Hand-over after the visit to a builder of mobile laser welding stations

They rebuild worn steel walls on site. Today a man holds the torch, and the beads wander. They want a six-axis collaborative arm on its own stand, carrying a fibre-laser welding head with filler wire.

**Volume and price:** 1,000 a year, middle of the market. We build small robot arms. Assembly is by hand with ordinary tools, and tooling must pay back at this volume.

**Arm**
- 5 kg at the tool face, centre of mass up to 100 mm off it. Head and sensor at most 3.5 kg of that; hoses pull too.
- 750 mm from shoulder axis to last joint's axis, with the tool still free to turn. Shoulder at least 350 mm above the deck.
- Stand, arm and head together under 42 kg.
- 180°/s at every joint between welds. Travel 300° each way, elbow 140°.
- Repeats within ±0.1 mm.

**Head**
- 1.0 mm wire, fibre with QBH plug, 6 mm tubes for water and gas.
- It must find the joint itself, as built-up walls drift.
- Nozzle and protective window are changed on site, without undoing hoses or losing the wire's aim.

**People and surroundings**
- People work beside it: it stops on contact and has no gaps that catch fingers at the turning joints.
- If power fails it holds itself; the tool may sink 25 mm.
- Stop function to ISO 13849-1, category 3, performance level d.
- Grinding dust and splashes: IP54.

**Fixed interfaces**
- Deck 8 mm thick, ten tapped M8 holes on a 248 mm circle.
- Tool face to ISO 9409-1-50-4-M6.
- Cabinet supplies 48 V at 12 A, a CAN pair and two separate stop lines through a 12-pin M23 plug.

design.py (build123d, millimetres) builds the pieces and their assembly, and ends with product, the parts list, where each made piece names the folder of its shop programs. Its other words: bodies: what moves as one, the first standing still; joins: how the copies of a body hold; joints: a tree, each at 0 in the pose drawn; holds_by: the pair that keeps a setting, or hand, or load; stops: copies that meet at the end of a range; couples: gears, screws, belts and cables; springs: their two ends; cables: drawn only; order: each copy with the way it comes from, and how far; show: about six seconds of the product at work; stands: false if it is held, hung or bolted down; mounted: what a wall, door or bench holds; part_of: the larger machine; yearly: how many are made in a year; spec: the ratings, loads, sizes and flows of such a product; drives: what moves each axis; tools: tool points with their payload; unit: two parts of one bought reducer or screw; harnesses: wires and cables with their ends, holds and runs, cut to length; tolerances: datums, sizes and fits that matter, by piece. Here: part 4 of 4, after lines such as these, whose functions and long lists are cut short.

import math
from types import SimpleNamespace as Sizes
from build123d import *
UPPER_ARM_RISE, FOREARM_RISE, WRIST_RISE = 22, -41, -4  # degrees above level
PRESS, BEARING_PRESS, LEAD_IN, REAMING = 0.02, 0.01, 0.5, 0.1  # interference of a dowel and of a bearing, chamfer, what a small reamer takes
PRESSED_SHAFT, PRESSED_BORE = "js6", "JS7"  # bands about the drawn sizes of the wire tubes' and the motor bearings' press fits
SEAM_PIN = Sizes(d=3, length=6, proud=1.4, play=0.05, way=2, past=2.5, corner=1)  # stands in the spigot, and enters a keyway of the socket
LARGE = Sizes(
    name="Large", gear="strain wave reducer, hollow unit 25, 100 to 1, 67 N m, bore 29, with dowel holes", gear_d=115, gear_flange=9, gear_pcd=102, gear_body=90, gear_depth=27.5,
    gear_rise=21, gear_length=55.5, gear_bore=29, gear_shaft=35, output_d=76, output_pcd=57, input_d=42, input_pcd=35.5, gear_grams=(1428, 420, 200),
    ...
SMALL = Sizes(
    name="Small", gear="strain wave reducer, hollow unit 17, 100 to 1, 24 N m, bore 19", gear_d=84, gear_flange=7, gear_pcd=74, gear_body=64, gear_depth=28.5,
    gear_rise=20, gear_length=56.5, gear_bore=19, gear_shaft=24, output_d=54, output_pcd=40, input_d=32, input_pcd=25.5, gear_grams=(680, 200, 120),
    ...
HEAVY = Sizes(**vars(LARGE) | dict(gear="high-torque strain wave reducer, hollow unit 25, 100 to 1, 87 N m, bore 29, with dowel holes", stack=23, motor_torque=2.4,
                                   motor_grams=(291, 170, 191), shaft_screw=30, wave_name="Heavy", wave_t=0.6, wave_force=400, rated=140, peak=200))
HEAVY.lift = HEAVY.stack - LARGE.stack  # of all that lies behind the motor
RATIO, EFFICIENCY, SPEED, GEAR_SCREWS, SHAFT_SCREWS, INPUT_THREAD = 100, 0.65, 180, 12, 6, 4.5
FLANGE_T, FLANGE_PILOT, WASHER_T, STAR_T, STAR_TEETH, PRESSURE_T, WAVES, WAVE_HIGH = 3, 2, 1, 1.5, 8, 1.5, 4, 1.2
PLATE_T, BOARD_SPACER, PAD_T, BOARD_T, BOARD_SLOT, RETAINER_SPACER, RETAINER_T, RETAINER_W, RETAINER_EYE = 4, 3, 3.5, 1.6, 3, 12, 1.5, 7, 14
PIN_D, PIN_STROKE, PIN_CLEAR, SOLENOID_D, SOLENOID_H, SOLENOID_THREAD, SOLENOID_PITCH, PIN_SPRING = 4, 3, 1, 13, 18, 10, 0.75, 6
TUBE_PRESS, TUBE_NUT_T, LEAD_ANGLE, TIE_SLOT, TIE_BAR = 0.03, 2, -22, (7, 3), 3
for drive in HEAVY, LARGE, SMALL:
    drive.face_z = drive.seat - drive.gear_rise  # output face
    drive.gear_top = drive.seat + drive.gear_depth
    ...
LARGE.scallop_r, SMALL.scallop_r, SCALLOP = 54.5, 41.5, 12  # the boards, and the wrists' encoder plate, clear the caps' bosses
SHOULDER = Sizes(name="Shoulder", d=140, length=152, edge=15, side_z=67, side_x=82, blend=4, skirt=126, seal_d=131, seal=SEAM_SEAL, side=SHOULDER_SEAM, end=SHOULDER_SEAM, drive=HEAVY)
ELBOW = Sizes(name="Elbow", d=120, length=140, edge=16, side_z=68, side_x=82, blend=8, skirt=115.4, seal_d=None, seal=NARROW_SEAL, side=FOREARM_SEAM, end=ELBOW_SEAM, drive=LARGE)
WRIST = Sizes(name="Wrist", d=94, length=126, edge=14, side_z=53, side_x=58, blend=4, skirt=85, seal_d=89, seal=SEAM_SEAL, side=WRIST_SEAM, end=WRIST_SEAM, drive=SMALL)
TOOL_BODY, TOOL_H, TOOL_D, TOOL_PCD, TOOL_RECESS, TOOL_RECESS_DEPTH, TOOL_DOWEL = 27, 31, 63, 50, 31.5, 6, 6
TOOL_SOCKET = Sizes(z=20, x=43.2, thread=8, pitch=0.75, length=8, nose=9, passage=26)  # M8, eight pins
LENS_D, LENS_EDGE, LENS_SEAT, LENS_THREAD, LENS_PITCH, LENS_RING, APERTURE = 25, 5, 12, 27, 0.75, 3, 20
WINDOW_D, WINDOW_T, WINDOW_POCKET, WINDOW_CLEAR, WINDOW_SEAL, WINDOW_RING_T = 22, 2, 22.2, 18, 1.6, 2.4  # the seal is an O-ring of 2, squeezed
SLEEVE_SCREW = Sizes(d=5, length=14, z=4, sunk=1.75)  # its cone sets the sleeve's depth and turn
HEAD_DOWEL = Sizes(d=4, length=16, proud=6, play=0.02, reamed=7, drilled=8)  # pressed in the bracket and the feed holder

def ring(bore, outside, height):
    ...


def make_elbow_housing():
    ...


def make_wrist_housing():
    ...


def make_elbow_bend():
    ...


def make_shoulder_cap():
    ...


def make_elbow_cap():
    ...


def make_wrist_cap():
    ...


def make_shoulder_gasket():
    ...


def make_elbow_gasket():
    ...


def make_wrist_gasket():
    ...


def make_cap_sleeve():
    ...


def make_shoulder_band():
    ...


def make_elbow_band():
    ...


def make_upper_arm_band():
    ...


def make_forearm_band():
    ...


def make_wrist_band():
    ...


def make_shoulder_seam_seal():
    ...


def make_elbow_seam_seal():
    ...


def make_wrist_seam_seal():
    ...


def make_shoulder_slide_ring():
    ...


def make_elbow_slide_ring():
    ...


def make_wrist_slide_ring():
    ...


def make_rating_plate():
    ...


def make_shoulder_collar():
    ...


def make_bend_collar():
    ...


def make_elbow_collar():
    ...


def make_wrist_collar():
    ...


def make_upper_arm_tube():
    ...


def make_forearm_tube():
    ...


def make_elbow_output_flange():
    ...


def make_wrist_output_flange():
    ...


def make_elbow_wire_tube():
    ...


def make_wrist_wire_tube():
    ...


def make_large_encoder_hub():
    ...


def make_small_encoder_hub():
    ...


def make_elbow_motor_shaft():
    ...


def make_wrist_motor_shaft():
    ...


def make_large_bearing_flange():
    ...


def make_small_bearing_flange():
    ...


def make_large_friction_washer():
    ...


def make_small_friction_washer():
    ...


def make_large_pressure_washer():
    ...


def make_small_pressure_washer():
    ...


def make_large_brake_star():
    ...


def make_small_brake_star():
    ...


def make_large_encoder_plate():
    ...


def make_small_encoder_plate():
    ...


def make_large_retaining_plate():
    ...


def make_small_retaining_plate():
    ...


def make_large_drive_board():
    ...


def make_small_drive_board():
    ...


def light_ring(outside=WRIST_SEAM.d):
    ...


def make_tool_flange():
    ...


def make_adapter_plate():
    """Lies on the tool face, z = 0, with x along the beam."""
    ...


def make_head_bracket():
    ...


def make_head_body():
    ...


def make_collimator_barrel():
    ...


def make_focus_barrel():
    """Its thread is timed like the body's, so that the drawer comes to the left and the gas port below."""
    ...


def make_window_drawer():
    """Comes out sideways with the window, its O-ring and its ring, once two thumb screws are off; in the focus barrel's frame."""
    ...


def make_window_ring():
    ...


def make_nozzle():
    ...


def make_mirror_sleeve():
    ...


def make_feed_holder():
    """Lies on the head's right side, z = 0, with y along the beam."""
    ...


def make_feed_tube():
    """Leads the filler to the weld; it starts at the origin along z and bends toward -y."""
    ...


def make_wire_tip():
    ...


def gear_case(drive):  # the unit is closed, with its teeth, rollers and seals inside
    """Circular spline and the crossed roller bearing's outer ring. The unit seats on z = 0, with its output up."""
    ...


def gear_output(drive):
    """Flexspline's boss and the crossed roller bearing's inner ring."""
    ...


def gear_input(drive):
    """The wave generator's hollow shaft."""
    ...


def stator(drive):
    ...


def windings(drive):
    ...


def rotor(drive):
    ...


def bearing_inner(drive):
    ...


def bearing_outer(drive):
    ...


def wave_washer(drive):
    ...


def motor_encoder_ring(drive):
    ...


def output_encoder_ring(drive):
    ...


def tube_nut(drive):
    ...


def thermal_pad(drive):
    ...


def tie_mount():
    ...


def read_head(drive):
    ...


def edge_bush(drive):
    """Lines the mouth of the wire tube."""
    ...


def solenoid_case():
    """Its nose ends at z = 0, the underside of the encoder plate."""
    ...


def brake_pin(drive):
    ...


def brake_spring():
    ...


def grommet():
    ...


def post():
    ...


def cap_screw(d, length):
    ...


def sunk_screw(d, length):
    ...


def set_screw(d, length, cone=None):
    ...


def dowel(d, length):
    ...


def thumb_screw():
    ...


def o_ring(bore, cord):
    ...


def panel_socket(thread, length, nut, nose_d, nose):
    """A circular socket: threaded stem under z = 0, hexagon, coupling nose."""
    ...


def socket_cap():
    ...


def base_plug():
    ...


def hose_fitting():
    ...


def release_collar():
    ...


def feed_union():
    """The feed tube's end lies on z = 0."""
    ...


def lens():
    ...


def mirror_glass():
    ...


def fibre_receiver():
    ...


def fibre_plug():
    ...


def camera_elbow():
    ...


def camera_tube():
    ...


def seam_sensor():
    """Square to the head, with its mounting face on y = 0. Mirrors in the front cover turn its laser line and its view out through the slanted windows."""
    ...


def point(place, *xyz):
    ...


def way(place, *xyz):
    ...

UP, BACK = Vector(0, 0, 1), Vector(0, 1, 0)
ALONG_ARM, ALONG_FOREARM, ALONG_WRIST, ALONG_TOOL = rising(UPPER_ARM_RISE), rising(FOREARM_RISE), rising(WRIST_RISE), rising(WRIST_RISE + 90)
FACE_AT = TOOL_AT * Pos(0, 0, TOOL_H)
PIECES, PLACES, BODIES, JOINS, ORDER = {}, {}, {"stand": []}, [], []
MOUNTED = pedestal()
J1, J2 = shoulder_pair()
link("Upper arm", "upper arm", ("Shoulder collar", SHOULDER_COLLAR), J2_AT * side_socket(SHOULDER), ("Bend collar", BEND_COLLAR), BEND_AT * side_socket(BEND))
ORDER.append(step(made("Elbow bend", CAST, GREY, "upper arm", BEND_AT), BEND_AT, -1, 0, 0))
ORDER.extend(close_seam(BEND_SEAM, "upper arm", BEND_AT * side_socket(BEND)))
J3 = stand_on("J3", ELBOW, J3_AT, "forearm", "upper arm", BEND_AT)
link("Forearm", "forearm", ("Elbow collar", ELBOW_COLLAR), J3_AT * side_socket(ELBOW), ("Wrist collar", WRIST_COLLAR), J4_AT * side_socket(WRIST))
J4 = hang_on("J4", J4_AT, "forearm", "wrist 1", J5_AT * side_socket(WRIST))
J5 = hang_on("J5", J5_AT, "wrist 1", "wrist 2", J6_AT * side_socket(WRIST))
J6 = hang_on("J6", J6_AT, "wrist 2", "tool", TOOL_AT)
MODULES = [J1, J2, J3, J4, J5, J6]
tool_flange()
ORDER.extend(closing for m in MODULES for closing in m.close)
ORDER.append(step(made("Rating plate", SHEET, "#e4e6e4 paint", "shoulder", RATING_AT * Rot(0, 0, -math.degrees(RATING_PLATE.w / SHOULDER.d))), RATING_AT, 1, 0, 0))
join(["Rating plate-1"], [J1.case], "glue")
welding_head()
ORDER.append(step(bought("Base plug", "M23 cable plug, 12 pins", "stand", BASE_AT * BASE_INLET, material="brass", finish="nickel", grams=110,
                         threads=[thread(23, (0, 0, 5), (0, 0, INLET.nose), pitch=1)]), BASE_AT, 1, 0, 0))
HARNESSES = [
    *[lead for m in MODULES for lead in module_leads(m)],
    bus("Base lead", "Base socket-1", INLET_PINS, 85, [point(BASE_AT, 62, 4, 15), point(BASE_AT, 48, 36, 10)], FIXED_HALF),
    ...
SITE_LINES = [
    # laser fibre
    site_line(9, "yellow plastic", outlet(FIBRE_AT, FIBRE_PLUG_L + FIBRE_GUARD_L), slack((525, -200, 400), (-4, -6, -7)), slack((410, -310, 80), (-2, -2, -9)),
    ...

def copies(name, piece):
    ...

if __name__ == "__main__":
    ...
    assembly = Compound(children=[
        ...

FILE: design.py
        *copies("Large edge bush", edge_bush(LARGE)),  # Large edge bush
        *copies("Shoulder slide ring", make_shoulder_slide_ring()),  # Shoulder slide ring
        *copies("Shoulder seam seal", make_shoulder_seam_seal()),  # Shoulder seam seal
        *copies("Large bearing flange", make_large_bearing_flange()),  # Large bearing flange
        *copies("Bearing 6805 inner ring", bearing_inner(LARGE)),  # Bearing 6805 inner ring
        *copies("Bearing 6805 outer ring", bearing_outer(LARGE)),  # Bearing 6805 outer ring
        *copies("Large friction washer", make_large_friction_washer()),  # Large friction washer
        *copies("Large brake star", make_large_brake_star()),  # Large brake star
        *copies("Large wave washer", wave_washer(LARGE)),  # Large wave washer
        *copies("Heavy wave washer", wave_washer(HEAVY)),  # Heavy wave washer
        *copies("Large pressure washer", make_large_pressure_washer()),  # Large pressure washer
        *copies("Large encoder hub", make_large_encoder_hub()),  # Large encoder hub
        *copies("Large motor encoder ring", motor_encoder_ring(LARGE)),  # Large motor encoder ring
        *copies("Large output encoder ring", output_encoder_ring(LARGE)),  # Large output encoder ring
        *copies("Post", post()),  # Post
        *copies("Large encoder plate", make_large_encoder_plate()),  # Large encoder plate
        *copies("Large encoder read head", read_head(LARGE)),  # Large encoder read head
        *copies("Bearing 6703 inner ring", bearing_inner(LARGE.tube_bearing)),  # Bearing 6703 inner ring
        *copies("Bearing 6703 outer ring", bearing_outer(LARGE.tube_bearing)),  # Bearing 6703 outer ring
        *copies("Large tube nut", tube_nut(LARGE)),  # Large tube nut
        *copies("Large thermal pad", thermal_pad(LARGE)),  # Large thermal pad
        *copies("Brake solenoid", solenoid_case()),  # Brake solenoid
        *copies("Large brake pin", brake_pin(LARGE)),  # Large brake pin
        *copies("Brake spring", brake_spring()),  # Brake spring
        *copies("Large drive board", make_large_drive_board()),  # Large drive board
        *copies("Board spacer", ring(3.2, 6, BOARD_SPACER)),  # Board spacer
        *copies("Retainer spacer", ring(3.2, 6, RETAINER_SPACER)),  # Retainer spacer
        *copies("Large retaining plate", make_large_retaining_plate()),  # Large retaining plate
        *copies("Grommet", grommet()),  # Grommet
        *copies("Shoulder gasket", make_shoulder_gasket()),  # Shoulder gasket
        *copies("Shoulder cap", make_shoulder_cap()),  # Shoulder cap
        *copies("Cap sleeve", make_cap_sleeve()),  # Cap sleeve
        *copies("Screw M3x30", cap_screw(3, 30)),  # Screw M3x30
        *copies("Screw M4x16", cap_screw(4, 16)),  # Screw M4x16
        *copies("Screw M4x12", cap_screw(4, 12)),  # Screw M4x12
        *copies("Screw M2x8", cap_screw(2, 8)),  # Screw M2x8
        *copies("Screw M3x10", cap_screw(3, 10)),  # Screw M3x10
        *copies("Seam screw M4x10", sunk_screw(4, 10)),  # Seam screw M4x10
        *copies("Seam pin", dowel(SEAM_PIN.d, SEAM_PIN.length)),  # Seam pin
        *copies("Shoulder band", make_shoulder_band()),  # Shoulder band
        *copies("Upper arm tube", make_upper_arm_tube()),  # Upper arm tube
        *copies("Shoulder collar", make_shoulder_collar()),  # Shoulder collar
        *copies("Bend collar", make_bend_collar()),  # Bend collar
        *copies("Elbow bend", make_elbow_bend()),  # Elbow bend
        *copies("Upper arm band", make_upper_arm_band()),  # Upper arm band
        *copies("Elbow housing", make_elbow_housing()),  # Elbow housing
        *copies("Elbow stator", stator(LARGE)),  # Elbow stator
        *copies("Elbow motor windings", windings(LARGE)),  # Elbow motor windings
        *copies("Elbow rotor", rotor(LARGE)),  # Elbow rotor
        *copies("Elbow reducer case", gear_case(LARGE)),  # Elbow reducer case
        *copies("Elbow reducer output bearing", gear_output(LARGE)),  # Elbow reducer output bearing
        *copies("Elbow wave generator", gear_input(LARGE)),  # Elbow wave generator
        *copies("Elbow motor shaft", make_elbow_motor_shaft()),  # Elbow motor shaft
        *copies("Elbow output flange", make_elbow_output_flange()),  # Elbow output flange
        *copies("Elbow wire tube", make_elbow_wire_tube()),  # Elbow wire tube
        *copies("Elbow slide ring", make_elbow_slide_ring()),  # Elbow slide ring
        *copies("Elbow seam seal", make_elbow_seam_seal()),  # Elbow seam seal
        *copies("Elbow gasket", make_elbow_gasket()),  # Elbow gasket
        *copies("Elbow cap", make_elbow_cap()),  # Elbow cap
        *copies("Screw M3x20", cap_screw(3, 20)),  # Screw M3x20
        *copies("Elbow band", make_elbow_band()),  # Elbow band
        *copies("Forearm tube", make_forearm_tube()),  # Forearm tube
        *copies("Elbow collar", make_elbow_collar()),  # Elbow collar
        *copies("Wrist collar", make_wrist_collar()),  # Wrist collar
        *copies("Forearm band", make_forearm_band()),  # Forearm band
        *copies("Wrist housing", make_wrist_housing()),  # Wrist housing
        *copies("Wrist stator", stator(SMALL)),  # Wrist stator
        *copies("Wrist motor windings", windings(SMALL)),  # Wrist motor windings
        *copies("Wrist rotor", rotor(SMALL)),  # Wrist rotor
        *copies("Wrist reducer case", gear_case(SMALL)),  # Wrist reducer case
        *copies("Wrist reducer output bearing", gear_output(SMALL)),  # Wrist reducer output bearing
        *copies("Wrist wave generator", gear_input(SMALL)),  # Wrist wave generator
        *copies("Wrist motor shaft", make_wrist_motor_shaft()),  # Wrist motor shaft
        *copies("Wrist output flange", make_wrist_output_flange()),  # Wrist output flange
        *copies("Wrist wire tube", make_wrist_wire_tube()),  # Wrist wire tube
        *copies("Small edge bush", edge_bush(SMALL)),  # Small edge bush
        *copies("Wrist slide ring", make_wrist_slide_ring()),  # Wrist slide ring
        *copies("Wrist seam seal", make_wrist_seam_seal()),  # Wrist seam seal
        *copies("Small bearing flange", make_small_bearing_flange()),  # Small bearing flange
        *copies("Bearing 6803 inner ring", bearing_inner(SMALL)),  # Bearing 6803 inner ring
        *copies("Bearing 6803 outer ring", bearing_outer(SMALL)),  # Bearing 6803 outer ring
        *copies("Small friction washer", make_small_friction_washer()),  # Small friction washer
        *copies("Small brake star", make_small_brake_star()),  # Small brake star
        *copies("Small wave washer", wave_washer(SMALL)),  # Small wave washer
        *copies("Small pressure washer", make_small_pressure_washer()),  # Small pressure washer
        *copies("Small encoder hub", make_small_encoder_hub()),  # Small encoder hub
        *copies("Small motor encoder ring", motor_encoder_ring(SMALL)),  # Small motor encoder ring
        *copies("Small output encoder ring", output_encoder_ring(SMALL)),  # Small output encoder ring
        *copies("Small encoder plate", make_small_encoder_plate()),  # Small encoder plate
        *copies("Small encoder read head", read_head(SMALL)),  # Small encoder read head
        *copies("Bearing 6700 inner ring", bearing_inner(SMALL.tube_bearing)),  # Bearing 6700 inner ring
        *copies("Bearing 6700 outer ring", bearing_outer(SMALL.tube_bearing)),  # Bearing 6700 outer ring
        *copies("Small tube nut", tube_nut(SMALL)),  # Small tube nut
        *copies("Small thermal pad", thermal_pad(SMALL)),  # Small thermal pad
        *copies("Small brake pin", brake_pin(SMALL)),  # Small brake pin
        *copies("Small drive board", make_small_drive_board()),  # Small drive board
        *copies("Small retaining plate", make_small_retaining_plate()),  # Small retaining plate
        *copies("Wrist gasket", make_wrist_gasket()),  # Wrist gasket
        *copies("Wrist cap", make_wrist_cap()),  # Wrist cap
        *copies("Screw M3x16", cap_screw(3, 16)),  # Screw M3x16
        *copies("Screw M3x12", cap_screw(3, 12)),  # Screw M3x12
        *copies("Screw M3x8", cap_screw(3, 8)),  # Screw M3x8
        *copies("Seam screw M3x8", sunk_screw(3, 8)),  # Seam screw M3x8
        *copies("Wrist band", make_wrist_band()),  # Wrist band
        *copies("Tool flange", make_tool_flange()),  # Tool flange
        *copies("Status light", light_ring()),  # Status light
        *copies("Tool socket", panel_socket(TOOL_SOCKET.thread, TOOL_SOCKET.length, 10, 8, TOOL_SOCKET.nose)),  # Tool socket
        *copies("Socket cap", socket_cap()),  # Socket cap
        *copies("Tie mount", tie_mount()),  # Tie mount
        *copies("Rating plate", make_rating_plate()),  # Rating plate
        *copies("Adapter plate", make_adapter_plate()),  # Adapter plate
        *copies("Tool dowel", dowel(TOOL_DOWEL, 12)),  # Tool dowel
        *copies("Head body", make_head_body()),  # Head body
        *copies("Mirror sleeve", make_mirror_sleeve()),  # Mirror sleeve
        *copies("Beam splitter", mirror_glass()),  # Beam splitter
        *copies("Sleeve screw", set_screw(SLEEVE_SCREW.d, SLEEVE_SCREW.length, SLEEVE_SCREW.sunk)),  # Sleeve screw
        *copies("Fibre receiver", fibre_receiver()),  # Fibre receiver
        *copies("Fibre plug", fibre_plug()),  # Fibre plug
        *copies("Hose fitting", hose_fitting()),  # Hose fitting
        *copies("Release collar", release_collar()),  # Release collar
        *copies("Feed union", feed_union()),  # Feed union
        *copies("Screw M6x16", cap_screw(6, 16)),  # Screw M6x16
        *copies("Head bracket", make_head_bracket()),  # Head bracket
        *copies("Head dowel", dowel(HEAD_DOWEL.d, HEAD_DOWEL.length)),  # Head dowel
        *copies("Screw M5x14", cap_screw(5, 14)),  # Screw M5x14
        *copies("Seam sensor", seam_sensor()),  # Seam sensor
        *copies("Collimator barrel", make_collimator_barrel()),  # Collimator barrel
        *copies("Collimator lens", lens()),  # Collimator lens
        *copies("Lens ring", ring(APERTURE + 3, LENS_THREAD, LENS_RING)),  # Lens ring
        *copies("Focus barrel", make_focus_barrel()),  # Focus barrel
        *copies("Focus lens", lens()),  # Focus lens
        *copies("Window drawer", make_window_drawer()),  # Window drawer
        *copies("Thumb screw", thumb_screw()),  # Thumb screw
        *copies("Window", ring(0, WINDOW_D, WINDOW_T)),  # Window
        *copies("Window seal", o_ring(WINDOW_CLEAR, 2)),  # Window seal
        *copies("Window ring", make_window_ring()),  # Window ring
        *copies("Nozzle", make_nozzle()),  # Nozzle
        *copies("Camera elbow", camera_elbow()),  # Camera elbow
        *copies("Camera", camera_tube()),  # Camera
        *copies("Feed holder", make_feed_holder()),  # Feed holder
        *copies("Feed tube", make_feed_tube()),  # Feed tube
        *copies("Wire tip", make_wire_tip()),  # Wire tip
        *copies("Set screw", set_screw(4, 6)),  # Set screw
        *copies("Screw M4x25", cap_screw(4, 25)),  # Screw M4x25
        *copies("Base plug", base_plug()),  # Base plug
    ])

AXES = ["base", "shoulder", "elbow", "wrist 1", "wrist 2", "wrist 3"]
LINKS = ["stand", "shoulder", "upper arm", "forearm", "wrist 1", "wrist 2", "tool"]
ELBOW_RANGE, ELBOW_BENT = 160, UPPER_ARM_RISE - FOREARM_RISE
SENSES = [UP, -BACK, -BACK, -BACK, ALONG_WRIST, ALONG_TOOL]


def pose(*degrees):
    return dict(zip(AXES, degrees))


def press_fits(h):
    """The wire tube in its flange, and the motor shaft in its bearing, stay tight at both ends of their bands."""
    d = h.drive
    seats = {"wire tube": (d.tube, 0, PRESSED_SHAFT), "output flange": (d.tube - TUBE_PRESS, 0, PRESSED_BORE),
             "motor shaft": (d.journal + BEARING_PRESS, d.bearing_z + d.bearing_w / 2, PRESSED_SHAFT)}
    return {f"{h.name} {piece}": {"features": [{"at": [0, across / 2, z], "size": grade}]} for piece, (across, z, grade) in seats.items()}


product = {
    "name": "Six-axis collaborative arm with laser welding head",
    "yearly": 1000,
    "pieces": PIECES,
    "bodies": BODIES,
    "joins": JOINS,
    "joints": [  # the controller also keeps the arm off itself and its pedestal, which narrows these ranges in some poses
        *[{"name": axis, "type": "hinge", "on": on, "moves": moves, "at": point(m.at, 0, 0, 0), "axis": list(sense),
           "range": [ELBOW_BENT - ELBOW_RANGE, ELBOW_BENT + ELBOW_RANGE] if m is J3 else [-360, 360]}
          for axis, m, on, moves, sense in zip(AXES, MODULES, LINKS, LINKS[1:], SENSES)],
        *[{"name": f"{m.name} rotor", "type": "hinge", "on": m.body, "moves": f"{m.name} rotor", "at": point(m.at, 0, 0, m.drive.bearing_z), "axis": way(m.at, 0, 0, 1)}
          for m in MODULES],
        *[{"name": f"{m.name} slip clutch", "type": "hinge", "on": f"{m.name} rotor", "moves": f"{m.name} brake star", "at": point(m.at, 0, 0, m.drive.star_z + STAR_T / 2),
           "axis": way(m.at, 0, 0, 1), "holds_by": [m.pressure, m.star]} for m in MODULES],  # the star slips when the pin drops in at speed
        *[{"name": f"{m.name} brake", "type": "slide", "on": m.body, "moves": f"{m.name} brake pin", "at": point(m.pin_at, 0, 0, 0), "axis": way(m.at, 0, 0, -1),
           "range": [0, PIN_STROKE]} for m in MODULES]],  # held at 0 by its coil; at the other end it stands between the star's teeth and stops the rotor
    "stops": [{"joint": f"{m.name} brake", "at": end, "between": [m.pin, m.solenoid]} for m in MODULES for end in (0, PIN_STROKE)],
    "springs": [{"copy": m.spring, "from": [m.body, point(m.pin_at, 0, 0, 0)], "to": [f"{m.name} brake pin", point(m.pin_at, 0, 0, -PIN_SPRING)]} for m in MODULES],
    "couples": [{"follows": f"{m.name} rotor", "drive": axis, "ratio": sign * RATIO, "between": [m.gear_in, m.gear_out], "unit": True}
                for axis, m, sign in zip(AXES, MODULES, (1, -1, 1, -1, 1, 1))],  # seen from its housing, each rotor turns against its output
    # Through 100 to 1 at 65% the motors give 156, 91 and 32 N m without end, and the gears bear 140, 108 and 39 on average. The top speed is at light load.
    "drives": [{"joint": axis, "by": [m.stator, m.rotor], "rated": m.drive.rated, "peak": m.drive.peak, "speed": SPEED, "brake": True} for axis, m in zip(AXES, MODULES)],
    "tools": [{"on": "Tool flange-1", "at": point(FACE_AT, 0, 0, 0), "payload_kg": 5}],  # the flange's whole rating, of which the head takes 3 kg
    "tolerances": press_fits(SHOULDER) | press_fits(ELBOW) | press_fits(WRIST),
    "harnesses": HARNESSES,
    "cables": SITE_LINES,
    "order": ORDER,
    "show": [
        {"light": True, "seconds": 0.2},
        {"move": pose(5, 10.5, -18, 7.5, 4, -5), "seconds": 0.9, "steady": True},
        {"move": pose(11, 19.5, -31.5, 12, 8, -11), "seconds": 0.9, "steady": True},
        {"move": pose(3, 29, -50, 20, 0, -3), "seconds": 0.5},
        {"move": pose(-8, 0, 122, -122, 20, 8), "seconds": 1.5},
        {"move": pose(18, 0, 137, -136, 32, -18), "seconds": 1.2, "steady": True},
        {"move": pose(0, 0, 0, 0, 0, 0), "seconds": 1.4}],
    "stands": False,
    "mounted": MOUNTED,
    "part_of": "mobile laser welding station",
    "spec": {"grams": 37000,  # estimate: arm 22 kg, pedestal 12, head and sensor 3
             "volts": 48, "watts": 580, "mates": [["Tool flange-1", "PCD 50"]]},
}
